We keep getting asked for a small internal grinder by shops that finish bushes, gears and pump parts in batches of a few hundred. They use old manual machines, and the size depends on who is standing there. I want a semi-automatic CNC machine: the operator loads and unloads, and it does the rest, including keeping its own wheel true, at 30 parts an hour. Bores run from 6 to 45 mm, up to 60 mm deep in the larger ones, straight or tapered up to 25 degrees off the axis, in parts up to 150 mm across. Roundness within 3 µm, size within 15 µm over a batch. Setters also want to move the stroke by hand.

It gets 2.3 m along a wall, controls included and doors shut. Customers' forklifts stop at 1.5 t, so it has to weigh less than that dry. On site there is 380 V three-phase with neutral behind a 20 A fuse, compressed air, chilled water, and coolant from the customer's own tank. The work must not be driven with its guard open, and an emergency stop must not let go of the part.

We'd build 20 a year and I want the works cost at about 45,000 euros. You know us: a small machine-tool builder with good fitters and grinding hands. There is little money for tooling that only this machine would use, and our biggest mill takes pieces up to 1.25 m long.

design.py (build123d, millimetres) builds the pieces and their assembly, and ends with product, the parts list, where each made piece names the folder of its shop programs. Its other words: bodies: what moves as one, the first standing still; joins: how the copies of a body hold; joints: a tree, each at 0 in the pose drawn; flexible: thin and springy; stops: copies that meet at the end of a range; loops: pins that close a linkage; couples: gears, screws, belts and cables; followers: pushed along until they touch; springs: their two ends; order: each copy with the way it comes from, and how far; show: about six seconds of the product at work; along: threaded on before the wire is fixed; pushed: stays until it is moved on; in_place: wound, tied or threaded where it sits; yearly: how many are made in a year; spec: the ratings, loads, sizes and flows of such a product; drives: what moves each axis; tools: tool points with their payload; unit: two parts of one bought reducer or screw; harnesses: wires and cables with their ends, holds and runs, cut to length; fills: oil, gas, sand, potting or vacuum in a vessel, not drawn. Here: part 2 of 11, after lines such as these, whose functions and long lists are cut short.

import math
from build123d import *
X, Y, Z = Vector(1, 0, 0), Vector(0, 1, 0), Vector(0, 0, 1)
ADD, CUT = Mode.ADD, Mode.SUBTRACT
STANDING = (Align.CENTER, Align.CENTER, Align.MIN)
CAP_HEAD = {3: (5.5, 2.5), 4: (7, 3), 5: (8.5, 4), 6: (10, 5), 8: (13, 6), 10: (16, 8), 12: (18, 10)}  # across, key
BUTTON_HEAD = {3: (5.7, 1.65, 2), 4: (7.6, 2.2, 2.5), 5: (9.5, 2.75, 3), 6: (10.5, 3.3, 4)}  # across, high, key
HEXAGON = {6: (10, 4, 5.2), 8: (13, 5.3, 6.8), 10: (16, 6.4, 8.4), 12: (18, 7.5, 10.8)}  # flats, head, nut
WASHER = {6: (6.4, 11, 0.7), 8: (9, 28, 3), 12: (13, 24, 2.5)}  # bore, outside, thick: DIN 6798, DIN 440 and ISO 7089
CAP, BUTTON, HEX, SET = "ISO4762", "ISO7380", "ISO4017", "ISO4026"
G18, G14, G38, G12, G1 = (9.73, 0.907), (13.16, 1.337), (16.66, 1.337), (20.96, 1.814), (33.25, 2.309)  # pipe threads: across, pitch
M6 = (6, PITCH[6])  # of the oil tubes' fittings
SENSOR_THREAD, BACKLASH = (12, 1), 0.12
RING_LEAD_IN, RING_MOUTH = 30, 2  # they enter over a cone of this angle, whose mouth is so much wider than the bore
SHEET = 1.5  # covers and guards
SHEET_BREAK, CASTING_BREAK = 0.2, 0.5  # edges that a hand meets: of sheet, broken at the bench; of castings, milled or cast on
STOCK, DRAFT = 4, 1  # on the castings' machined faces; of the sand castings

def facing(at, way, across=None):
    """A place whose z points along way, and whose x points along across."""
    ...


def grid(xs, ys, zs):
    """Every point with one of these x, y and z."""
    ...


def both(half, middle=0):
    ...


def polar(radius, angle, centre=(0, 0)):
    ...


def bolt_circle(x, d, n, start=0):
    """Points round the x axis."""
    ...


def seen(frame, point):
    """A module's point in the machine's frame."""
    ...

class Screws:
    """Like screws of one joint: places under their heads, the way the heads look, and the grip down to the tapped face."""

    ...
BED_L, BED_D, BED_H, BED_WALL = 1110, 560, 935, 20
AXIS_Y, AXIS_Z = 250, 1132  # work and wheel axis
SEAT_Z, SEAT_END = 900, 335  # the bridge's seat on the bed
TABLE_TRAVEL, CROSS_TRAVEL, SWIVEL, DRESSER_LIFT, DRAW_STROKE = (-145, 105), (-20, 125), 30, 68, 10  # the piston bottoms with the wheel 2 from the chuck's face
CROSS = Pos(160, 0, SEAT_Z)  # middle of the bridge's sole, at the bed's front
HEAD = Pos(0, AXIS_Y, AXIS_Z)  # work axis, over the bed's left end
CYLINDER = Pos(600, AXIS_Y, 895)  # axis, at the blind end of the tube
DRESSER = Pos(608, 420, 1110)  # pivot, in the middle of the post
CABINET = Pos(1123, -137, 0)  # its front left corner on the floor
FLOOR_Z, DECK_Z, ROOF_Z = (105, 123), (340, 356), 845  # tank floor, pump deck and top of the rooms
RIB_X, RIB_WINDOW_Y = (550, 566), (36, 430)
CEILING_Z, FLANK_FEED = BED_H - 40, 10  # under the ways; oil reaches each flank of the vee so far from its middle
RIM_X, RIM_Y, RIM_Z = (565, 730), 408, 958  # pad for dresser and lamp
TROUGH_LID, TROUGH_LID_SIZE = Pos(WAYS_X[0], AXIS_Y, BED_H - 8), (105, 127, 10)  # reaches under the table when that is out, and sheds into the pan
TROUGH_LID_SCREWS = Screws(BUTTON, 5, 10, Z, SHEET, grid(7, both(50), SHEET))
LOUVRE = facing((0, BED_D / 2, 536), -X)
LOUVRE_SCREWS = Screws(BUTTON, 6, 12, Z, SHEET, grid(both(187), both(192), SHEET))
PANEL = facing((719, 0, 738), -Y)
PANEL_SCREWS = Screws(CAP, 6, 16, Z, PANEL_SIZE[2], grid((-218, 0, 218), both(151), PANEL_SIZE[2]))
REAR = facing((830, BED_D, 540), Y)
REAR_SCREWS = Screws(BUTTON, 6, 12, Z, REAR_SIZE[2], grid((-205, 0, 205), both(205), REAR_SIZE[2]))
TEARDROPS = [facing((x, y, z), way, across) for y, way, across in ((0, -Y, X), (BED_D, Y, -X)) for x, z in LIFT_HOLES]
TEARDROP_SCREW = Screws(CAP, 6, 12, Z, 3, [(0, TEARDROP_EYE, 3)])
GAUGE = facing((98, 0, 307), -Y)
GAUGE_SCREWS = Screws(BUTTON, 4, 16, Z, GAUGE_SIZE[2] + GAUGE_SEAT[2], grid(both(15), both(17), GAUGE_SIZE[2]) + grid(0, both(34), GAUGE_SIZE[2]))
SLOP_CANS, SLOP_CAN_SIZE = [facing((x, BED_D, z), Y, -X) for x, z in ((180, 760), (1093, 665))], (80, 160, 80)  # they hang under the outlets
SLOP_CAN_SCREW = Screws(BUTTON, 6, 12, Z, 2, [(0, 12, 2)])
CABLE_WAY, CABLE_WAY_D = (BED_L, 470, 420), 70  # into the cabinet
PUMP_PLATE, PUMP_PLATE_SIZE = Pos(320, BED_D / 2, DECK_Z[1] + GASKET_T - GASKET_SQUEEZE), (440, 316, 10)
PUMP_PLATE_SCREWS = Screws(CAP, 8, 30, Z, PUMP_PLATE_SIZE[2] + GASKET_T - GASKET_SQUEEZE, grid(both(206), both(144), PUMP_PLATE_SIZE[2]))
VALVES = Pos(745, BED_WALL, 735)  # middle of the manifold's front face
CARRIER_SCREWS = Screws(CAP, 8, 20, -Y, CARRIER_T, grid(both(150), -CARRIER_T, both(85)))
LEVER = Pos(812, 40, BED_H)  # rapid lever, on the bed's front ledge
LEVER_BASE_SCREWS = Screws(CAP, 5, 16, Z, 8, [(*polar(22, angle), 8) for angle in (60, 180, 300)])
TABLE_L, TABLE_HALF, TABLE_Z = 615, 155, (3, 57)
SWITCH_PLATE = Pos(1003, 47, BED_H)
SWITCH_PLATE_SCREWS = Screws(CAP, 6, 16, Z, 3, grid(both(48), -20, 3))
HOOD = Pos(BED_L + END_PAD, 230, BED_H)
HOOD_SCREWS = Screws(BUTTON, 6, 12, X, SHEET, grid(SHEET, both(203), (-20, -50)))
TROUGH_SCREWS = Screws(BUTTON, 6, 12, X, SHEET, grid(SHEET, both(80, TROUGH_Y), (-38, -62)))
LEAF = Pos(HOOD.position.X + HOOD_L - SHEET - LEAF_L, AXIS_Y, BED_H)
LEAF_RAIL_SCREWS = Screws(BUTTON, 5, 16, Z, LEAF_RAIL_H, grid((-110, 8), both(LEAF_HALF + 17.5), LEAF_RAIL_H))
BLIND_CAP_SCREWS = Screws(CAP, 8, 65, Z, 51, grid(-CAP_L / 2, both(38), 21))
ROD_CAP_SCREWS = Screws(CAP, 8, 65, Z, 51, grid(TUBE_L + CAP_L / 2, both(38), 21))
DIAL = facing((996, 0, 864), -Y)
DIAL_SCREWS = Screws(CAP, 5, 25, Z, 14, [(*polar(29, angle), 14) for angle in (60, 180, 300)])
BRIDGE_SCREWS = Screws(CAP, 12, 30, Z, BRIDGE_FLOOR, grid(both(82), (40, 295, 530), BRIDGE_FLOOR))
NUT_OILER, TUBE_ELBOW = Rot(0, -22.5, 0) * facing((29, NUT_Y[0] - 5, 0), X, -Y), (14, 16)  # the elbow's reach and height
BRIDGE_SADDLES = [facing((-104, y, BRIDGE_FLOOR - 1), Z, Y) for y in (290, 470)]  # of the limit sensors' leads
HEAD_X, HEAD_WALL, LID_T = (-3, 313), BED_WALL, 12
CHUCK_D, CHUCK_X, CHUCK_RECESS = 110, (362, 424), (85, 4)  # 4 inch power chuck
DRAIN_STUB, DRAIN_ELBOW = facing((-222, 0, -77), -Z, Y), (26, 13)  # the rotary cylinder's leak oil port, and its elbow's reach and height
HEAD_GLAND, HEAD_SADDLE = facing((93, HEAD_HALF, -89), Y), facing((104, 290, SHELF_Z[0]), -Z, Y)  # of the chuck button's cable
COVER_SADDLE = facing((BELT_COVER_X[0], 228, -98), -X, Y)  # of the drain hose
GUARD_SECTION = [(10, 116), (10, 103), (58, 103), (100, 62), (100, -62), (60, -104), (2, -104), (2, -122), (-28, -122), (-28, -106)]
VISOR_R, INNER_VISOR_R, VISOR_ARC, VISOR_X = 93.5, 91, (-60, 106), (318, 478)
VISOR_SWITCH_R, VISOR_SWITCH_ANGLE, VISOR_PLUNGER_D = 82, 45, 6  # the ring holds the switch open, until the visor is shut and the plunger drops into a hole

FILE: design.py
VISOR_SWITCH = facing((HEAD_X[1] - HEAD_WALL, *polar(VISOR_SWITCH_R, VISOR_SWITCH_ANGLE)), -X)
FELT = (132, 156, 2.4)  # squeezed behind the visor's ring
VISOR_KNOB = Rot(41, 0, 0) * facing((448, VISOR_R + SHEET, 0), Y)
COCK = Pos(432, 25, GUARD_SECTION[1][1] + SHEET)
COCK_ARM = Pos(0, 0, 39) * Rot(0, 27, 0)
COCK_LEVER = COCK_ARM * facing((18, -8.5, 0), -Y)
NOZZLE, NOZZLE_THREAD = Vector(seen(COCK * COCK_ARM, (78, 0, 0))), (62, 68)  # its short spout wets the diamond
PIPE_D, PIPE_BEND, BORE_MOUTH = 7, Vector(497, 14, 30), Vector(CHUCK_X[1] + 25, 0, 0)  # its pipe is bent to play into the bore, beside the quill

# ---- Wheelhead
WHEEL_BASE_X, WHEEL_BASE_HALF, WHEEL_BASE_R, WHEEL_BASE_Z = (-22, 246), 100, 10, (BED_H + TABLE_Z[1] - AXIS_Z, -104)
WHEEL_BASE_BOLTS = Screws(HEX, 10, 50, Z, 36, grid((-6, 228), both(64), WHEEL_BASE_Z[1]))
BARREL_X, BARREL_R, EAR_HALF, EAR_Z, PEDESTAL = (10, 206), 90, 95, (-40, 49), (30, 73.5)  # pedestal: left end, half width
CLAMP_GAP = 1.5
CLAMP_SCREWS = Screws(CAP, 8, 55, Z, 39 + CLAMP_GAP / 2, grid((54, 108, 162), both(83), 39))
# The align screw moves the housing across in a dovetail of 60 degrees, and two screws in the base's right end lock its gib
DOVETAIL_X, DOVETAIL_H, DOVETAIL_SLOPE, GIB_T, GIB_HALF = (58, 178), 16, math.tan(math.radians(30)), 10, 60
DOVETAIL_Y, GIB_SEAT_X = (-60, WHEEL_BASE_HALF), DOVETAIL_X[1] + GIB_T + 2.5
GIB_SCREWS = Screws(CAP, 8, 60, X, 38, grid(GIB_SEAT_X + 60, both(40), WHEEL_BASE_Z[1] - 9))
STRIPS_X, STRIP_SIZE = ((-33, 45), (155, 191)), (10, 23)
STRIP_SCREWS = [Screws(CAP, 6, 12, -Y, 4, grid(xs, 6 - WHEEL_BASE_HALF, WHEEL_BASE_Z[1] + 12)) for xs in ((-12, 32), 174)]
SET_PLATE, SET_PLATE_SIZE = facing((100, -WHEEL_BASE_HALF, -94), -Y), (104, 52, 12)
SET_PLATE_SCREWS = Screws(CAP, 5, 16, Z, 7, grid(both(45), both(19), 7))
HOUSING_SEAT = ((PEDESTAL[0] - 3, BARREL_X[1] + 2), both(PEDESTAL[1] + 4), (WHEEL_BASE_Z[1], WHEEL_BASE_Z[1] + STOCK))  # milled off the base
STRIP_SEATS = [(sorted(SET_PLATE.position.X + side * reach for reach in (SET_PLATE_SIZE[0] / 2, 160)), (-WHEEL_BASE_HALF, STRIP_SIZE[0] - WHEEL_BASE_HALF),
                (WHEEL_BASE_Z[1], WHEEL_BASE_Z[1] + 44)) for side in (-1, 1)]
ALIGN_SCREW = Screws(CAP, 12, 55, Z, 39, [(4, 1, SET_PLATE_SIZE[2])])
ALIGN_COLLAR, ALIGN_COLLAR_SIZE = ALIGN_SCREW.seats(SET_PLATE, SET_PLATE_SIZE[2])[0], (ALIGN_SCREW.d, 22, 8)  # behind the plate, so that the screw pushes too
SHELL_D, SHELL_BORE, SHELL_L, SHELL_SPIGOT = 140, 110, 253, 15
# A thick shaft on a short span keeps the first bending critical over 75,000 rpm with quill and wheel
NOSE_BEARING, NOSE_BEARINGS_X = (25, 42, 9), (-30, -21)  # 71905
WHEEL_BEARING, WHEEL_BEARINGS_X = (17, 35, 10), (111, 121)  # 7003, at the rear
CORE_X, WINDING_L, STATOR_D, ROTOR_D = (36, 86), 18, (80, 46), (45.4, 28)
JACKET_RINGS_X, WATER_RINGS, WATER_RING_W = (25, 228), range(36, 200, 31), 25
WATER_WAYS, WATER_R = ((330, 48), (210, 204)), 61  # angle and reach of inlet and outlet
MIST_ANGLE, MIST_X, INNER_WAYS_R = 30, (8, SHELL_L - 8), 34  # the oil mist's way through the shell to the front bearings
WAY_RING, WAY_RING_SEAT = (6, 1.5), 1.15  # O-rings where the shell's ways meet the tail housing
WAY_RINGS = [facing((SHELL_L - WAY_RING_SEAT / 2, *polar(WATER_R, angle)), X) for angle in (*dict(WATER_WAYS), MIST_ANGLE)]
SHELL_PLUGS = [Rot(angle, 0, 0) * facing((x, SHELL_D / 2 - 0.4, 0), Y) for angle, x in (*WATER_WAYS, *[(MIST_ANGLE, x) for x in MIST_X])]
NOSE_SCREWS = Screws(CAP, 5, 16, -X, 4, bolt_circle(-4, 124, 6))
TAIL_SCREWS = Screws(CAP, 5, 20, X, 9, bolt_circle(SHELL_L + 9, 124, 6))
NOSE_CAP_SCREWS = Screws(CAP, 4, 12, -X, 2.5, bolt_circle(NOSE_BEARINGS_X[0] - 2.5, 53, 3, 90))
TAIL_CAP_X = (SHELL_L + 15, SHELL_L + 35)
TAIL_CAP_SCREWS = Screws(CAP, 4, 25, X, 15, bolt_circle(TAIL_CAP_X[0] + 15, 90, 4, 45))
BUSH_X, SPRING_X, BUSH_D = WHEEL_BEARINGS_X[0] - 4, (145, 165), 42  # the spring bears on the bush's flange, behind the bearings
TAIL_BOSS_D, TAIL_BOSS_FLATS = STATOR_D[0] - 3, 59  # the tail housing reaches into the jacket; leads and mist pass its flats
SPRING_WIRE, SPRING_D, SPRING_COILS, SPRING_FREE = 3.6, 50, 2, 40  # preloads the bearings with 170 N
SHAFT_NOSE, WHEEL_X, WHEEL_D = -60, (-141, -111), 16
SHAFT_TAIL, NOSE_SEAT_D, WHEEL_SEAT_D = WHEEL_BEARINGS_X[1] + 22, NOSE_BEARING[0] + 0.006, WHEEL_BEARING[0] + 0.006  # seats k5
NOSE_NUT_X, NOSE_NUT_D, NOSE_D = -45, 33, 23
NOSE_FLATS, NOSE_FLATS_X = 21, (SHAFT_NOSE + 3, NOSE_NUT_X - 2)  # a spanner holds the shaft for quill and nuts; the nose nut is set with thread locker
SHAFT_THREADS = {(25, 1.5): (NOSE_NUT_X, NOSE_BEARINGS_X[0] - 2), (17, 1): (SHAFT_TAIL, WHEEL_BEARINGS_X[1] + WHEEL_BEARING[2] - 1)}  # each from its free end
QUILL_PILOT, QUILL_SCREW, QUILL_THREAD = 13, 12, (SHAFT_NOSE + 26, SHAFT_NOSE + 14)
QUILL_SHANK, QUILL_PIN_L = (10, 13), 18  # it tapers toward the wheel, which is bonded on its pin
SPINDLE_PLUG, PLUG_OUTLET = facing((TAIL_CAP_X[1], 0, 28), X), Rot(0, 0, -30) * facing((45, 0, 20), X)
SPINDLE_HOSES = [*[facing((TAIL_CAP_X[0], *polar(WATER_R, angle)), X) for angle, _ in WATER_WAYS], facing((TAIL_CAP_X[1], 0, -28), X)]  # water in, out, oil mist

# ---- Dresser
DRESSER_SOLE, POST_D, POST_FOOT_D, POST_TOP, GEARBOX_X = RIM_Z - DRESSER.position.Z, 48, 59, 70, (-25, 23)
PLUNGER, PLUNGER_D, PLUNGER_Z, PLUNGER_RINGS, PLUNGER_FLOOR = Pos(0, 20, 0), 22, (-38, 46), (-30, 39), -64
PLUNGER_HEAD_D, PLUNGER_MOUTHS = 24, (-16, 47)  # the bore is stepped: each ring passes window, port and thread untouched, and enters over its own cone
DRESSER_SCREWS = Screws(CAP, 8, 30, Z, 12, grid(both(25), (-1, 68), DRESSER_SOLE + 12))
DRESSER_BEARING, DRESSER_BEARINGS_X = (15, 32, 9), (-22, 14)  # 6002
DRESSER_SEAT_D = DRESSER_BEARING[0] + 0.011  # m5
DISC_SPRING, DISC_SEAT = (20.4, 31.7, 0.35, 0.8), 0.55  # bore, outside, thick, high; the cap presses it, and it preloads both bearings with 80 N
DRESSER_CAP_SCREWS = Screws(BUTTON, 4, 10, X, 4, bolt_circle(GEARBOX_X[1] + 4, 40, 3, 60))
DRESSER_PORTS = [facing((0, 46, z), Y) for z in (-57, 51)]
DRESSER_MODULE, DRESSER_TEETH = 1.5, 18
DRESSER_PINION_R = DRESSER_MODULE * DRESSER_TEETH / 2
PLUNGER_STROKE = DRESSER_PINION_R * math.radians(DRESSER_LIFT)
ARM_X, ARM_FRONT, ARM_BACK, ARM_HUB_X = (-94, -36), -120, -74, (-56, -27)
DIAMOND = facing((-70, ARM_FRONT, AXIS_Z - DRESSER.position.Z), -Y)
DIAMOND_REACH = DRESSER.position.Y + ARM_FRONT - AXIS_Y - WHEEL_D / 2 - 0.05
DIAMOND_PILOT, DIAMOND_SEAT = (5.8, 16), (6, 15)  # drilled, reamed
QUILL_LOCK = Screws(SET, 6, 16, -X, -6, [(-22, 0, -18)])
ARM_HANDLE = facing((-50, ARM_FRONT, -21), -Y)
ARM_HOLES = Screws(CAP, 4, 6, -Y, 0, grid(-62, ARM_FRONT, (-26, -14)))  # tapped for a splash flap
ARM_PIN_X, ARM_PIN_L, ARM_STOP, ARM_PARTING, ARM_BOSS = -41, 36, (-14, -39), -50, (40, 4)
ARM_SLIT = (ARM_HUB_X, (0, 22), both(1.5))  # the hub is drawn shut on its shaft, and the pin only times it
ARM_CLAMP = Screws(CAP, 5, 16, Z, 8, [(ARM_PIN_X, 12.5, 6.5)])
ARM_NOTCH = (both(5.5, ARM_PIN_X), (7.5, 30), (ARM_CLAMP.places[0][2], 22))
POST_RECESSES = [(sorted((side * 17.5, side * 35)), ys, (DRESSER_SOLE + DRESSER_SCREWS.grip, DRESSER_SOLE + 62)) for side in (-1, 1) for ys in ((-20, 9), (58, 90))]  # of the screws
STOP_SEAT = ((GEARBOX_X[0], 0), both(12, ARM_STOP[1]), (-14, -11))  # milled for the stop screw's nut
PLUNGER_THREAD, PLUNGER_GAPS, PLUNGER_FLAT = (30, 1.5), range(-2, 6), (-16, 30)
DIAMOND_THREAD, DIAMOND_COLLAR, DIAMOND_TICKS = (-36, 8), (27, 20), (20, 13.7, 5)  # M12 x 1; the ticks' count, radius and length
COLLAR_RECESS = (28, -5)  # the collar sinks into the arm's boss, so that the diamond reaches wheels of 4 to 40
ARM_PLATE, ARM_PLATE_T = facing((0, DRESSER_PORTS[0].position.Y, 0), Y, -X), 3  # on the ports' rib
ARM_PLATE_SCREWS = Screws(CAP, 5, 12, Z, ARM_PLATE_T, grid(0, (8, 28), ARM_PLATE_T))
ARM_SWITCH, ARM_SWITCH_NOSE = Pos(44, 38, ARM_PLATE_T), 37  # sees the lifted arm's web

# ---- Work lamp
LAMP, LAMP_JOINT_Z = Pos(668, 516, RIM_Z), 381
LAMP_SCREWS = Screws(CAP, 5, 16, Z, 6, grid((-16, 40), both(23), 6))
LAMP_JOINT = Pos(0, 0, LAMP_JOINT_Z) * Rot(0, 0, -18)
LAMP_HEAD, LAMP_SIZE = Pos(-31, -66, 28) * Rot(-24, 0, 0), (98, 120)  # from the joint
LAMP_LEAD = facing((10, 16, 22), Y)
LAMP_GLASS = (LAMP_SIZE[0] - 10, 3)

# ---- Services on the bed's rear wall
REAR_GLAND, SMALL_GLAND, GLAND_PITCH, GLANDS_Z = 20, 12, 1.5, 800
REAR_GLANDS = {line: facing((x, BED_D, GLANDS_Z), Y) for line, x in (
    ("drain", 40), ("slide", 80), ("work", 120), ("encoder", 240), ("servo", 300), ("dresser 2", 640), ("dresser 1", 690), ("lamp", 740), ("wheel", 900))}
MIST_GLAND = facing((600, BED_D, GLANDS_Z), Y)
SERVICE, SERVICE_SIZE = facing((1020, BED_D, 850), Y, -X), (140, 40, 30)
SERVICE_SCREWS = Screws(CAP, 6, 40, Z, SERVICE_SIZE[2], grid(both(60), 0, SERVICE_SIZE[2]))
SERVICE_OUT, SERVICE_IN = [[facing((x, side * SERVICE_SIZE[1] / 2, 16), Y * side) for x in (-34, 0, 34)] for side in (1, -1)]  # chiller flow, return, coolant
MIST = facing((545, BED_D, 720), Y, -X)
MIST_SCREWS = Screws(CAP, 5, 12, Z, 3, grid(both(42), 28, 3))
MIST_PORTS = [facing((45 * side, 0, 30), X * side) for side in (-1, 1)]  # mist out, air in
MIST_SWITCH = Pos(-23, 0, 78)  # its socket

# ---- Tie saddles and earth screw on the bed
SENSOR_SADDLE, LAMP_SADDLE, COOLANT_SADDLE = OUTER_SADDLES = Pos(1090, 52, BED_H), facing((725, BED_D, 915), Y, Z), facing((540, BED_D, 905), Y)
MOTOR_SADDLES = [facing((400, BED_D - BED_WALL, 720), -Y), facing((sum(RIB_X) / 2 - 12, RIB_WINDOW_Y[1], 700), -Y), facing((800, BED_D - BED_WALL, 750), -Y),
                 facing((1045, BED_D - BED_WALL, 600), -Y, Z)]
SIGNAL_SADDLES = [*[facing((x, y, z), -Z) for x, y, z in ((210, 380, SEAT_Z - 32), (440, 375, ROOF_Z), (700, 305, ROOF_Z), (860, 305, ROOF_Z))],
                  facing((BED_L - BED_WALL, 330, 660), -X, Z), facing((850, 100, CEILING_Z), -Z)]
SADDLES, SADDLE_SCREW = [*OUTER_SADDLES, *MOTOR_SADDLES, *SIGNAL_SADDLES], Screws(BUTTON, 4, 10, Z, 2, [(12, 0, 2)])
ALL_SADDLES = [*SADDLES, *[CROSS * place for place in BRIDGE_SADDLES], HEAD * HEAD_SADDLE, HEAD * COVER_SADDLE]
BED_EARTH, EARTH_GRIP = facing((BED_L - BED_WALL, 450, 640), -X), WASHER[6][2] + 1  # a serrated washer bites through the paint, and the ring lug lies on it
EARTH_SCREW = Screws(HEX, 6, 10, Z, EARTH_GRIP, [(0, 0, EARTH_GRIP)])

# ---- Cabinet
CABINET_W, CABINET_D, CABINET_H, CABINET_T, CABINET_TOP, CABINET_RIM = 342, 650, 795, 2, 4, 25
CABINET_GAP, COLLAR_WALL = CABINET.position.X - BED_L, 8
CABINET_SCREWS = Screws(CAP, 8, 30, X, CABINET_T + CABINET_GAP, grid(CABINET_T, (200, 610), (150, 720)))
CABINET_WAY = (0, CABLE_WAY[1] - CABINET.position.Y, CABLE_WAY[2])
FRONT_MOUNTS = [CABINET * facing((x, CABINET_T, z), Y, Z) for x, z in ((70, 620), (120, 380), (120, 140))]  # tie mounts
MOTOR_MOUNTS = [*[CABINET * facing((115, CABINET_D - CABINET_T, z), -Y, Z) for z in (300, 110)], CABINET * facing((75, 490, CABINET_T), Z, Y)]
SIGNAL_MOUNTS = [*[CABINET * facing((CABINET_T, 590, z), X, Z) for z in (550, 290, 100)], CABINET * facing((30, 390, CABINET_T), Z, Y)]
MAINS_MOUNTS = [*[CABINET * facing((177, y, CABINET_T), Z, Y) for y in (460, 170)], *[CABINET * facing((177, CABINET_T, z), Y, Z) for z in (130, 340)]]
MOUNTS = FRONT_MOUNTS + MOTOR_MOUNTS + SIGNAL_MOUNTS + MAINS_MOUNTS
SENSOR_GLAND = facing((0, 29, 740), -X)
MAINS_GLAND, AUX_SOCKET = facing((160, CABINET_D, 60), Y), facing((55, CABINET_D, 60), Y)
FAN, INLET = facing((CABINET_W / 2, 0, 696), -Y), facing((240, CABINET_D, 190), Y, -X)
GRILLE, GRILLE_CUT = (150, 150, 9), 124
GRILLE_SCREWS = Screws(BUTTON, 4, 8, -Z, CABINET_T, grid(both(69), both(69), -CABINET_T))
ISOLATOR = facing((177, 0, 509), -Y)
ISOLATOR_SCREWS = Screws(BUTTON, 4, 8, -Z, CABINET_T, grid(both(28), both(28), -CABINET_T))
ISOLATOR_ENTRIES, ISOLATOR_PITCH = [facing((0, side * 16, -52), Y * side) for side in (-1, 1)], 8  # in and out: L1, L2, L3, N, PE
DOOR, DOOR_SIZE = facing((CABINET_W + 15, CABINET_D / 2, CABINET_H / 2 + 2), X), (CABINET_D, CABINET_H - 6, 13)
DOOR_SWING, DOOR_HINGES = 180, [Pos(CABINET_W + 1, CABINET_D + 7, z) for z in (140, 660)]
HINGE_SCREWS = [Screws(BUTTON, 4, 6, Y, 3, grid(x, -4, zs)) for x, zs in ((-16, (-30, -10)), (5.5, (50, 62)))]  # wall, door
DOOR_STOP, DOOR_STOP_T = Pos(2 * DOOR_HINGES[0].position.X - DOOR.position.X, CABINET_D, 400), 6  # meets the open door
LOCKS, LOCK_D = [Pos(55 - CABINET_D / 2, v, 0) for v in both(200)], 22
EARTH_BOSSES = [*[CABINET * facing((x, CABINET_D - CABINET_T, z), -Y) for x, z in ((190, 400), (290, 330))],
                CABINET * DOOR * facing((250, 90, -CABINET_T), -Z)]  # from the earth bar, and both ends of the door's strap

# ---- Mounting plate: across, up and out of its face
GEAR_PLATE_SIZE, GEAR_PLATE_OFF = (530, 690, 2.5), 12
GEAR_PLATE = CABINET * facing((CABINET_T + GEAR_PLATE_OFF + GEAR_PLATE_SIZE[2], 305, 415), X)
EARTH_POINTS = [*[boss * Pos(0, 0, GEAR_PLATE_OFF) for boss in EARTH_BOSSES], BED_EARTH]
GEAR_PLATE_SCREWS = Screws(CAP, 6, 12, Z, GEAR_PLATE_SIZE[2], grid(both(250), both(333), 0))
# Both drives hang on a plate of their own on the rear wall, over the air inlet, with more than 100 free above and below
DRIVE_PLATE_SIZE = (232, 250, GEAR_PLATE_SIZE[2])
DRIVE_PLATE = CABINET * facing((221, CABINET_D - CABINET_T - GEAR_PLATE_OFF - DRIVE_PLATE_SIZE[2], 595), -Y)
DRIVE_PLATE_SCREWS = Screws(CAP, 6, 12, Z, DRIVE_PLATE_SIZE[2], grid(both(100), both(112), 0))
WHEEL_DRIVE, WHEEL_DRIVE_SIZE = Pos(-44, 0), (140, 184, 158)
WHEEL_DRIVE_SCREWS = Screws(CAP, 4, 12, Z, 4, grid(both(63), both(86), 4))
BRAKE, BRAKE_SIZE = Pos(-212, 262), (40, 120, 20)  # the wheel inverter's braking resistor
BRAKE_SCREWS, BRAKE_LEADS = Screws(BUTTON, 4, 6, Z, 2, [(0, 54, 2), (-12, -54, 2)]), facing((8, 12 - BRAKE_SIZE[1] / 2, 12), -Y)
FEED_DRIVE, FEED_DRIVE_SIZE, DRIVE_FLANGE = Pos(76, 0), (80, 180, 180), 12
FEED_DRIVE_SCREWS = Screws(CAP, 4, 12, Z, 4, grid(both(34), both(84), 4))
BOARD, BOARD_SIZE = Pos(55, 232, 10), (80, 120, 1.6)
BOARD_SCREWS = Screws(BUTTON, 3, 6, Z, BOARD_SIZE[2], grid(both(35), (-55, 0, 55), BOARD_SIZE[2]))
FUSE_PEG, FUSE_PEG_D = (12.25, -53.5, 0), 2.7  # under the middle of the fuse holder
BLOCKS_X, BLOCKS_Y, SUPPLY_X = 33.5, 27.5, -20
BOARD_BLOCKS = {"J1": (SUPPLY_X, FUSE_PEG[1], 6), **dict(zip(("J4", "J5", "J2", "J3"), grid(both(BLOCKS_X), both(BLOCKS_Y), 6)))}  # supply, inputs, coils
DUCT_W, DUCT_H, DUCT_WALL, DUCT_PITCH, DUCT_SLOT = 25, 80, 1.5, 20, 8
DUCT_L, DUCTS_V = 480, (110, -70, -250)
UPRIGHT_L = DUCTS_V[0] - DUCTS_V[2] + DUCT_W
LOOM_GAP = (85, UPRIGHT_L / 2)  # in an upright's outer side, for the drives' wires
DUCTS = [Pos(0, v) for v in DUCTS_V]
UPRIGHTS = [Pos(side * (DUCT_L + DUCT_W) / 2, DUCTS_V[1]) * Rot(0, 0, side * 90) for side in (-1, 1)]  # signals, power
DUCT_SCREWS = Screws(BUTTON, 4, 6, Z, DUCT_WALL, grid(both(150), 0, DUCT_WALL))
RAIL_L, TERMINAL_RAIL_L = 430, 330  # top-hat rail 35 x 7.5, EN 60715
DIN_RAILS = [*[Pos(0, (above + below) / 2) for above, below in zip(DUCTS_V, DUCTS_V[1:])], Pos(-45, -306)]
DIN_SCREWS = Screws(BUTTON, 4, 6, Z, 1, grid((-145, 0, 145), 0, 1))
EARTH_BAR = Pos(180, -306)
EARTH_BAR_SCREWS = Screws(BUTTON, 4, 16, Z, 9, grid(both(48), 0, 9))
DEVICES = {  # wide, high, deep; the marks of the upper and the lower wire entries, with a stroke between tiers; toggle, socket or armature on the front
    "Safety relay": ((45, 99, 114), "A1 S11 S12 S21 S22 13 23 37 41", "A2 S34 Y1 Y2 Y32 14 24 38 42", None),
    "Control breaker": ((17.8, 85, 73.5), "1", "2", (12, 7, 9)),
    "Supply": ((63, 125, 113), "+1 +2 -1 -2 -3", "PE N L", None),
    "Breaker": ((53.4, 85, 73.5), "1 3 5", "2 4 6", (48, 7, 9)),
    "Motor switch": ((45, 90, 75), "1 3 5", "2 4 6", (8, 28, 14)),
    "Controller": ((110, 100, 75), "L+ M S+ S- 1M I1 I2 I3 I4 I5 I6 I7 I8 I9 I10 I11 I12 I13 I14 4L+", "FE D+ D- DG 2L+ 3L+ 2M Q1 Q2 Q3 Q4 Q5 Q6 Q7 Q8 Q9 Q10", (31, 12.5, 4)),
    "Inputs": ((70, 100, 75), "L+ M I1 I2 I3 I4 1M I5 I6 I7 I8 I9 I10 I11 I12 I13 I14", "2L+ 2M FE Q1 Q2 Q3 Q4 Q5 Q6 Q7 Q8", None),
    "Contactor": ((45, 58, 78.5), "1 3 5 21 31 A1", "2 4 6 22 32 A2", (14, 10, 3)),
    "Terminal": ((6.2, 47.7, 47.5), "1", "2", None),
    "Earth terminal": ((6.2, 47.7, 47.5), "1", "2", None),
    "Sensor terminal": ((6.4, 55, 54.5), "-1/+1/1", "-2/+2/2", None),
    "End stop": ((9.5, 46, 35), "", "", None),
    "Wheel inverter": ((WHEEL_DRIVE_SIZE[0], WHEEL_DRIVE_SIZE[1] - 2 * DRIVE_FLANGE, WHEEL_DRIVE_SIZE[2]), "", "D+ D- DG RUN QS STO COM RA RC B1 B2 R S T PE", None),
    "Servo drive": ((FEED_DRIVE_SIZE[0], FEED_DRIVE_SIZE[1] - 2 * DRIVE_FLANGE, FEED_DRIVE_SIZE[2]), "", "SG PUL DIR ON STO COM RA RC R S T PE", None),
    "Earth bar": ((80, 12, EARTH_BAR_SCREWS.grip), "1 2 3 4 5 6 7 8 9 10", "11 12 13 14 15 16 17 18 19 20", None)}
ENTRY_D, ENTRY_TIER, ENTRY_REACH = 3.2, 9, 56  # the entries lie at half a device's depth, and within the ducts' reach
RAIL_ROWS = [["Safety relay", *["Control breaker"] * 2, "Supply", "Control breaker", *["Breaker"] * 2, *["Motor switch"] * 3], ["Controller", "Inputs", *["Contactor"] * 5],
             ["Earth terminal", *["Terminal"] * 19, *["Sensor terminal"] * 13, *["Terminal"] * 8, "Earth terminal", *["Terminal"] * 6, "Earth terminal"]]
BRIDGES_V, BRIDGE_PIN = both(6), (2, 10)  # plug-in bridges join the sensor terminals' plus and minus tiers

# ---- Post and pendant
POST, POST_TUBE, POST_WAY = Pos(1330, 47, CABINET_H), (50, 80, 4), 42
SOCKET, FOOT_SIZE, FOOT_H = (65, 95), (132, 122, 16), 95
HEAD_SOCKET_Z, SWIVEL_Z, SWIVEL_D, SPIGOT_D = (365, 439), 465, 108, 70
POST_SCREWS = Screws(CAP, 8, 12, -Z, CABINET_TOP, grid(both(50), both(45), -CABINET_TOP))
FOOT_SET_SCREWS, HEAD_SET_SCREWS = [Screws(SET, 8, 6, -Y, -1, grid(both(14), -POST_TUBE[1] / 2 - 6, zs)) for zs in ((28, 74), (381, 427))]
PENDANT_SIZE, FRAME_W, FRAME_T, FRAME_BEVEL, CORNER_SPIGOT = (495, 395, 130), 50, 3, (18, 14), 22
OPENING = tuple(size / 2 - FRAME_W for size in PENDANT_SIZE[:2])  # half sizes
PENDANT_ANGLE, PENDANT_SWING = -35, 90
SWING_GROOVE = (SPIGOT_D / 2 - 4, 8.2, 14, PENDANT_SWING + 3.7)  # its floor, its width, the cutter, and how far round it runs each way
PENDANT = Pos(POST.position.X, POST.position.Y, 1490) * Rot(0, 0, PENDANT_ANGLE) * facing((0, -PENDANT_SIZE[2] / 2, 0), -Y)  # middle of its face
FRAME_SIDES = [Rot(0, 0, 90 * k) * Pos(0, OPENING[1 - k % 2]) for k in range(4)]  # top, left, bottom, right
FRAME_CORNERS = [Rot(0, 0, 90 * k) * Pos(OPENING[k % 2], OPENING[1 - k % 2]) for k in range(4)]
PENDANT_FOOT = facing((0, -PENDANT_SIZE[1] / 2, -PENDANT_SIZE[2] / 2), Y)
POST_GLAND, POST_GLANDS = 20, [POST * facing((0, 0, -CABINET_TOP), -Z), PENDANT * PENDANT_FOOT * Pos(0, 0, FRAME_T)]
SWIVEL_H = PENDANT.position.Z - PENDANT_SIZE[1] / 2 - CABINET_H - SWIVEL_Z
SWIVEL_SCREWS = Screws(CAP, 6, 16, Z, FRAME_T, grid(both(29), both(29), FRAME_T))
SWIVEL_LOCK = Screws(SET, 8, 20, Y, -3, [(0, SPIGOT_D / 2 - 4 + 20, SWIVEL_Z - 12)])
BACK_SCREWS = Screws(BUTTON, 5, 16, -Z, 2 + FRAME_T, grid(both(OPENING[0] - 11), both(OPENING[1] + 16), -PENDANT_SIZE[2] - 2)
                     + grid(both(OPENING[0] + 16), both(OPENING[1] - 11), -PENDANT_SIZE[2] - 2))
BACK_INSERT = (5, 6, 8)  # heat-set, in the corners: thread, outside, length
FASCIA, FASCIA_T, FASCIA_LAP = PENDANT * Pos(0, 0, -FRAME_T), 2, 10
SCREEN, SCREEN_SIZE, SCREEN_CUT, SCREEN_GLASS = Pos(-70, 23), (226, 163, 6), (192, 138), (154, 86)
SCREEN_SCREWS = Screws(BUTTON, 4, 6, -Z, FASCIA_T, grid(both(105), both(60), -FASCIA_T))
SCREEN_BACK, SWITCH_BACK, KEY_BACK = -32, -42, -30
SCREEN_SOCKETS = [facing((u, -45, SCREEN_BACK - 4), -Z) for u in (-30, 45)]  # supply, RS485
BUTTON_HOLE, BUTTON_NOTCH, SWITCH_COLUMNS, SWITCH_ROWS = 22.5, (3.4, 24.3), range(-129, 157, 57), range(-115, 105, 73)  # IEC 60947-5-1, bare or coated
STOP_BUTTON, KEY_SWITCH = Pos(SWITCH_COLUMNS[0], SWITCH_ROWS[0]), Pos(-177, SWITCH_ROWS[0])
BUTTONS = [Pos(SWITCH_COLUMNS[k], SWITCH_ROWS[0]) for k in (1, 2, 4, 3)]  # pump on, wheel on, cycle start, wheel off
SELECTORS = [Pos(*at) for at in grid(SWITCH_COLUMNS[4:], SWITCH_ROWS[1:3], 0) + [(SWITCH_COLUMNS[5], SWITCH_ROWS[0], 0)]]
SELECTOR_ANGLES = (45, -45, 45, 45, 45)
PILOTS = [Pos(u, SWITCH_ROWS[3]) for u in SWITCH_COLUMNS[4:]]  # power, fault
CONTROLS = [STOP_BUTTON, *BUTTONS, *SELECTORS, *PILOTS]
GRIP_X, GRIP_W, GRIP_BAR, GRIP_D, GRIP_WALL = 179, 48, (-243, 1), 20, 2
GRIPS = [Pos(u, 0) for u in both(GRIP_X)]
GRIP_SCREWS = Screws(CAP, 5, 12, Y, FRAME_T, grid(both(GRIP_X - 14), FRAME_T - PENDANT_SIZE[1] / 2, (-28, -42)))

# ---- What is screwed to the bed
BED_BLIND_SCREWS = [(LOUVRE_SCREWS, LOUVRE), (PANEL_SCREWS, PANEL), (REAR_SCREWS, REAR), (GAUGE_SCREWS, GAUGE), (BRIDGE_SCREWS, CROSS),
                    (LEVER_BASE_SCREWS, LEVER), (DIAL_SCREWS, DIAL), (SWITCH_PLATE_SCREWS, SWITCH_PLATE), (HOOD_SCREWS, HOOD), (TROUGH_SCREWS, HOOD),
                    (TROUGH_LID_SCREWS, TROUGH_LID), (DRESSER_SCREWS, DRESSER), (LAMP_SCREWS, LAMP), (SERVICE_SCREWS, SERVICE), (MIST_SCREWS, MIST), (EARTH_SCREW, BED_EARTH),
                    (LEAF_RAIL_SCREWS, LEAF), *[(SLOP_CAN_SCREW, place) for place in SLOP_CANS], *[(TEARDROP_SCREW, place) for place in TEARDROPS], *[(SADDLE_SCREW, place) for place in SADDLES]]
BED_THROUGH_SCREWS = [(PUMP_PLATE_SCREWS, PUMP_PLATE), (CARRIER_SCREWS, VALVES), (BLIND_CAP_SCREWS, CYLINDER), (ROD_CAP_SCREWS, CYLINDER), (CABINET_SCREWS, CABINET)]


# ---- Features

def copies(piece, places, frame=Location()):
    return [frame * place * piece for place in places]


def outline(points):
    """A sketch through the corners (u, v) or (u, v, radius)."""
    area = sum(a[0] * b[1] - b[0] * a[1] for a, b in zip(points, [*points[1:], points[0]]))
    with BuildSketch() as sketch:
        Polygon(*[p[:2] for p in (points if area > 0 else points[::-1])], align=None)
        for u, v, *radius in points:
            if radius and radius[0]:
                fillet(sketch.vertices().sort_by_distance((u, v, 0))[0], radius[0])
    return sketch.sketch


def prism(shape, axis, span, mode=ADD):
    """Extrudes corners or a sketch over a span of an axis; (u, v) are (y, z) on X, (x, z) on Y and (x, y) on Z."""
    plane = Plane.YZ if axis is X else Plane.XZ if axis is Y else Plane.XY
    sketch = outline(shape) if isinstance(shape, list) else shape
    extrude(Pos(axis * min(span)) * plane.location * sketch, amount=abs(span[1] - span[0]), dir=axis, mode=mode)


def block(xs, ys, zs, mode=ADD, r=0, axis=Z):
    """A block between these limits; its edges along the axis have radius r."""
    us, vs, span = (ys, zs, xs) if axis is X else (xs, zs, ys) if axis is Y else (xs, ys, zs)
    prism(oblong(us, vs, r), axis, span, mode)


def room(xs, ys, zs, r=12):
    """Cores out a room, round in all its corners."""
    with BuildPart() as core:
        block(xs, ys, zs)
        fillet(core.edges(), r)
    add(core.part, mode=CUT)


def drafted(xs, ys, zs, r=0):
    """A block with these sizes at its first height, which narrows by the draft toward the second."""
    extrude(Pos(0, 0, zs[0]) * outline(oblong(xs, ys, r)), amount=abs(zs[1] - zs[0]), dir=(Z * (zs[1] - zs[0])).normalized(), taper=DRAFT)


def parted(points, parting, xs):
    """A prism along x that has these corners at the parting, and narrows by the draft toward its ends."""
    for x in xs:
        extrude(Plane.YZ.offset(parting) * outline(points), amount=abs(x - parting), dir=(X * (x - parting)).normalized(), taper=DRAFT)


def oblong(us, vs, r=0):
    return [(us[0], vs[0], r), (us[1], vs[0], r), (us[1], vs[1], r), (us[0], vs[1], r)]

def button_holes(places, zs):
    """Holes for 22 mm controls, with the key's notch of IEC 60947-5-1."""
    wide, across = BUTTON_NOTCH
    for u, v, _ in [place.position for place in places]:
        bore(BUTTON_HOLE, (u, v, zs[0]), Z, zs[1] - zs[0])
        block(both(wide / 2, u), (v, v + across - BUTTON_HOLE / 2), zs, CUT)


def boss(d, places, way, length, mode=ADD):
    """Cylinders from a point, or from each of a list, along a way."""
    with Locations(*[Plane(at, z_dir=way).location for at in (places if isinstance(places, list) else [places])]):
        Cylinder(d / 2, length, align=STANDING, mode=mode)


def bore(d, places, way, depth):
    boss(d, places, way, depth, CUT)


def turn(profile, axis=Z, mode=ADD, at=(0, 0, 0)):
    """Revolves the corners (place along the axis, radius[, fillet]) about the axis through at."""
    plane = Plane(at, x_dir=axis, z_dir=Y if axis is Z else Z)
    revolve(plane.location * outline(profile), Axis(at, axis), mode=mode)


def steps(start, *lands, hole=0, edge=0):
    """A turned profile from start: each land is (diameter, where it ends); edge chamfers both ends."""
    points, place = [], start
    for d, end in lands:
        points, place = [*points, (place, d / 2), (end, d / 2)], end
    if edge:
        first, last = points[0][1], points[-1][1]
        points = [(start, first - edge), (start + edge, first), *points[1:-1], (place - edge, last), (place, last - edge)]
    return [(start, hole / 2), *points, (place, hole / 2)]


def holes(profile, places):
    with BuildPart() as hole:
        turn(profile)
    return copies(hole.part, places)


def sink(profile, places):
    """Cuts a stepped hole at each place."""
    add(holes(profile, places), mode=CUT)


def tapped_port(thread, deep, hole, reach):
    """The profile of a tapped port: its thread, the core two pitches deeper, and the hole that goes on from the drill's cone."""
    d, pitch = thread
    core, floor = round(d - pitch, 1), -deep - round(2 * pitch, 1)
    return [(-reach, 0), (-reach, hole / 2), (floor - 0.3 * (core - hole), hole / 2), *steps(floor, (core, -deep), (d, 0))[1:]]


def lead_in(d, mouth, places):
    """Cuts the cone that leads an O-ring from a mouth of this size into its bore."""
    long = (mouth - d) / 2 / math.tan(math.radians(RING_LEAD_IN))
    sink([(-long, 0), (-long, d / 2), (0, mouth / 2), (0, 0)], places)


def eye_threads(places):
    """Tapped holes for eye bolts DIN 580 M10."""
    Screws(CAP, 10, 17, Z, 0, places).tap()


def hexagon(flats, axis, span, mode=ADD, centre=(0, 0)):
    prism([polar(flats / math.sqrt(3), 60 * k, centre) for k in range(6)], axis, span, mode)


def fold(points, axis, span, t=SHEET):
    """Sheet bent with an inside radius of t: the points follow one face, and the metal lies to their left."""
    ways = [(Vector(*b) - Vector(*a)).normalized() for a, b in zip(points, points[1:])]
    near, far = [], []
    for point, a, b in zip(points, [ways[0], *ways], [*ways, ways[-1]]):
        bend, other = a.cross(b).Z, Vector(*point) + Z.cross(a + b) * (t / (1 + a.dot(b)))
        radii = (0, 0) if abs(bend) < 1e-6 else (2 * t, t) if bend > 0 else (t, 2 * t)
        near.append((*point, radii[0]))
        far.append((other.X, other.Y, radii[1]))
    prism(near + far[::-1], axis, span)


def fold_pair(points, axis, span, t=SHEET):
    """A fold, and its mirror image across v = 0."""
    fold(points, axis, span, t)
    fold([(u, -v) for u, v in points[::-1]], axis, span, t)


def deburr(size, longer=SHEET):
    """Breaks a sheet's cut edges that are longer than this, on both its faces; a size of 0 leaves the blank as it is cut."""
    normals = {}
    for face in faces():
        for edge in face.edges():
            normals.setdefault(edge, []).append(face.normal_at(edge @ 0.5))
    if size:
        chamfer([edge for edge, sides in normals.items() if round(edge.length, 2) > longer and not edge.is_closed and sides[0].dot(sides[-1]) < 0.5], size)


def break_edges(*lines):
    """Chamfers the edges on these lines: each is (x, y, z), with None for the axis that it runs along."""
    on = lambda point, line: all(size is None or abs(size - at) < 0.01 for size, at in zip(line, point))
    ends = {edge: [tuple(vertex) for vertex in edge.vertices()] for edge in edges().filter_by(GeomType.LINE)}
    chamfer([edge for edge, (a, b) in ends.items() if any(on(a, line) and on(b, line) for line in lines)], CASTING_BREAK)


def arc_slot(centre, radius, start, sweep, width):
    with BuildLine() as path:
        CenterArc(centre, radius, start, sweep)
    with BuildSketch() as sketch:
        SlotArc(path.wire(), width)
    return sketch.sketch


def slots(places, length, width, angle=0):
    with BuildSketch() as sketch:
        with Locations(*places):
            SlotOverall(length, width, rotation=angle)
    return sketch.sketch


def sector(inner, outer, start, sweep):
    with BuildSketch() as sketch:
        with BuildLine():
            for radius in (inner, outer):
                CenterArc((0, 0), radius, start, sweep)
            for angle in (start, start + sweep):
                Line(polar(inner, angle), polar(outer, angle))
        make_face()
    return sketch.sketch


def spokes(radius, n, length, width, start=0, sweep=360, centre=(0, 0)):
    """Radial strips round a centre: ticks, notches, fins."""
    with BuildSketch() as sketch:
        with Locations(centre):
            with PolarLocations(radius, n, start, sweep, endpoint=sweep < 360):
                Rectangle(length, width)
    return sketch.sketch


def gear(module, teeth, phase, backlash=BACKLASH):
    """Involute teeth of 20 degrees; the middle of one stands at the angle phase."""
    pitch, pressure = module * teeth / 2, math.radians(20)
    base, root, tip = pitch * math.cos(pressure), pitch - 1.25 * module, pitch + module
    radii = (max(base, root), pitch, tip)

    def half(r):
        angle = math.acos(min(base / r, 1))
        return math.degrees((math.pi * module / 2 - backlash) / (2 * pitch) + math.tan(pressure) - pressure - math.tan(angle) + angle)

    with BuildSketch() as sketch:
        with BuildLine():
            for middle in [phase + k * 360 / teeth for k in range(teeth)]:
                for side in (-1, 1):
                    ThreePointArc(*[polar(r, middle + side * half(r)) for r in radii])
                    if root < base:
                        Line(*[polar(r, middle + side * half(r)) for r in (root, base)])
                CenterArc((0, 0), tip, middle - half(tip), 2 * half(tip))
                CenterArc((0, 0), root, middle + half(root), 360 / teeth - 2 * half(root))
        make_face()
    return sketch.sketch


def rack_gaps(module, places, angle=0):
    """Gaps of a rack at places on its pitch line; they open toward -v, turned by angle."""
    slope, half = math.tan(math.radians(20)), math.pi * module / 4
    corners = [(side * (half - v * slope), v) for side, v in ((-1, -1.5 * module), (1, -1.5 * module), (1, 1.25 * module), (-1, 1.25 * module))]
    with BuildSketch() as sketch:
        with Locations(*[Location(place, angle) for place in places]):
            Polygon(*corners, align=None)
    return sketch.sketch


# ---- Standard parts

def make_screw(kind, d, length):
    with BuildPart() as screw:
        shank = [(-length, 0), (-length, 0.4 * d), (0.1 * d - length, d / 2), (0, d / 2)]
        if kind == CAP:
            across, key = CAP_HEAD[d]
            turn([*shank, (0, across / 2), (0.9 * d, across / 2), (d, 0.45 * across), (d, 0)])
            hexagon(key, Z, (0.45 * d, d), CUT)
        elif kind == BUTTON:
            across, high, key = BUTTON_HEAD[d]
            turn([*shank, (0, across / 2), (0.15 * high, across / 2), (0.65 * high, 0.39 * across), (high, 0.25 * across), (high, 0)])
            hexagon(key, Z, (0.4 * high, high), CUT)
        else:
            turn([*shank, (0, 0)])
            if kind == HEX:
                hexagon(HEXAGON[d][0], Z, (0, HEXAGON[d][1]))
            else:
                hexagon(d / 2, Z, (-0.4 * d, 0), CUT)
    return screw.part


def make_nut(d):
    with BuildPart() as nut:
        hexagon(HEXAGON[d][0], Z, (0, HEXAGON[d][2]))
        Hole(d / 2)
    return nut.part


def make_ring(inside, outside, thick):
    """A washer, felt ring or lip seal."""
    with BuildPart() as ring:
        turn(steps(0, (outside, thick), hole=inside))
    return ring.part


def make_o_ring(inside, cord):
    with BuildPart() as ring:
        Torus((inside + cord) / 2, cord / 2)
    return ring.part


def make_pin(d, start, end):
    """A dowel or threaded rod."""
    with BuildPart() as pin:
        turn(steps(start, (d, end), edge=0.4))
    return pin.part


def make_grooved_pin(d, length):
    """Grooves raise its upper half, which grips."""
    with BuildPart() as pin:
        turn(steps(0, (d, length / 2), (d + 0.08, length), edge=0.4))
    return pin.part


def make_lock_nut(d, outside, wide):
    with BuildPart() as nut:
        turn(steps(0, (outside, wide), hole=d, edge=0.5))
        prism(spokes(outside / 2, 4, 4, 5), Z, (0, wide), CUT)
    return nut.part


def make_outer_ring(inside, outside, wide):
    """Of an angular contact bearing."""
    mean, ball = (inside + outside) / 4, 0.29 * (outside - inside)
    with BuildPart() as ring:
        turn(steps(0, (outside, wide), hole=2 * mean + 0.6 * ball, edge=0.4))
        with Locations((0, 0, wide / 2)):
            Torus(mean, 0.52 * ball, mode=CUT)
    return ring.part


def make_inner_ring(inside, outside, wide):
    """Of an angular contact bearing, with its balls."""
    mean, ball = (inside + outside) / 4, 0.29 * (outside - inside)
    with BuildPart() as ring:
        turn(steps(0, (2 * mean - 0.6 * ball, wide), hole=inside))
        with Locations((0, 0, wide / 2)):
            with PolarLocations(mean, int(4.8 * mean / ball)):
                Sphere(ball / 2)
    return ring.part


def make_nipple(thread, flats, hole):
    """A straight hose fitting; its thread points to -z."""
    with BuildPart() as nipple:
        turn(steps(-8, (thread[0], 0), (flats - 3, 22)))
        hexagon(flats, Z, (0, 7))
        Hole(hole / 2)
    return nipple.part


def make_tube_fitting(hole=2.5):
    """M6, for tube 4; its thread points to -z."""
    with BuildPart() as fitting:
        turn(steps(-5, (M6[0], 0), (8, 16)))
        hexagon(10, Z, (0, 5))
        Hole(hole / 2)
    return fitting.part


def make_tube_elbow():
    reach, high = TUBE_ELBOW
    with BuildPart() as elbow:
        turn(steps(-5, (M6[0], 0), (7.8, high + 5), edge=0.5))
        hexagon(8, Z, (0, 5))
        boss(7, (0, 0, high), X, reach)
        bore(2.5, (0, 0, -5), Z, high + 7)
        bore(2, (0, 0, high), X, reach)
    return elbow.part


def make_drain_elbow():
    reach, high = DRAIN_ELBOW
    with BuildPart() as elbow:
        turn(steps(-7, (G18[0], 0), (13.8, high + 8), edge=0.5))
        hexagon(14, Z, (0, 5))
        boss(13, (0, 0, high), X, reach)
        bore(6, (0, 0, -7), Z, high + 11)
        bore(5.5, (0, 0, high), X, reach)
    return elbow.part


def make_gland(d, cable):
    with BuildPart() as gland:
        turn([(-8, 0), (-8, d / 2), (7, d / 2), (7, d / 2 + 2), (22, d / 2 + 2, 4), (22, 0)])
        hexagon(d + 4, Z, (0, 4))
        Hole(cable / 2)
    return gland.part


def make_motor_case(size):
    """An IEC motor with feet: the shaft's shoulder at the origin, the shaft toward -x, the terminal box on top."""
    high, r, long, (across, along, first), (box_x, box_top) = size["axis"], size["body"] / 2, size["long"], size["feet"], size["box"]
    with BuildPart() as case:
        turn([(0, 0), (0, size["face"] / 2), (12, size["face"] / 2), (20, r - 9), (long - 75, r - 9), (long - 75, r), (long, r, 14), (long, 0)], X)
        prism(spokes(r - 6, 17, 12, 3, -16, 212), X, (24, long - 75))  # cooling fins
        for side in (-1, 1):
            block((first - 14, first + along + 14), (side * (across / 2 - 26), side * (across / 2 + 14)), (-high, 10 - high))
            block((first - 14, first + along + 14), (side * (across / 2 - 26), side * (across / 2 - 14)), (10 - high, -r / 2))
        bore(10, grid((first, first + along), both(across / 2), -high), Z, 10)
        block(both(47, box_x), both(47), (r - 30, box_top - 10), r=8)
        prism([(box_x - 52, box_top - 12), (box_x + 52, box_top - 12), (box_x + 46, box_top, 4), (box_x - 46, box_top, 4)], Y, both(52))
        boss(24, (box_x, 47, box_top - 28), Y, 20)  # cable gland
        prism(spokes(0.5 * r, 16, 0.5 * r, 5), X, (long - 3, long), CUT)  # air grille
        if "spigot" in size:
            boss(size["spigot"], (0, 0, 0), -X, 3)
            bore(6, bolt_circle(0, size["circle"], 4, 45), X, 14)
        bore(size["shaft"][0] + 0.2, (-3, 0, 0), X, long - 20)
    return case.part


def make_motor_shaft(d, long, key, inside):
    """A keyed shaft toward -x."""
    with BuildPart() as shaft:
        turn(steps(-long, (d, inside), edge=1), X)
        if key:
            block((5 - long, -8), both(key / 2), (0, d / 2 + 0.38 * key))
    return shaft.part
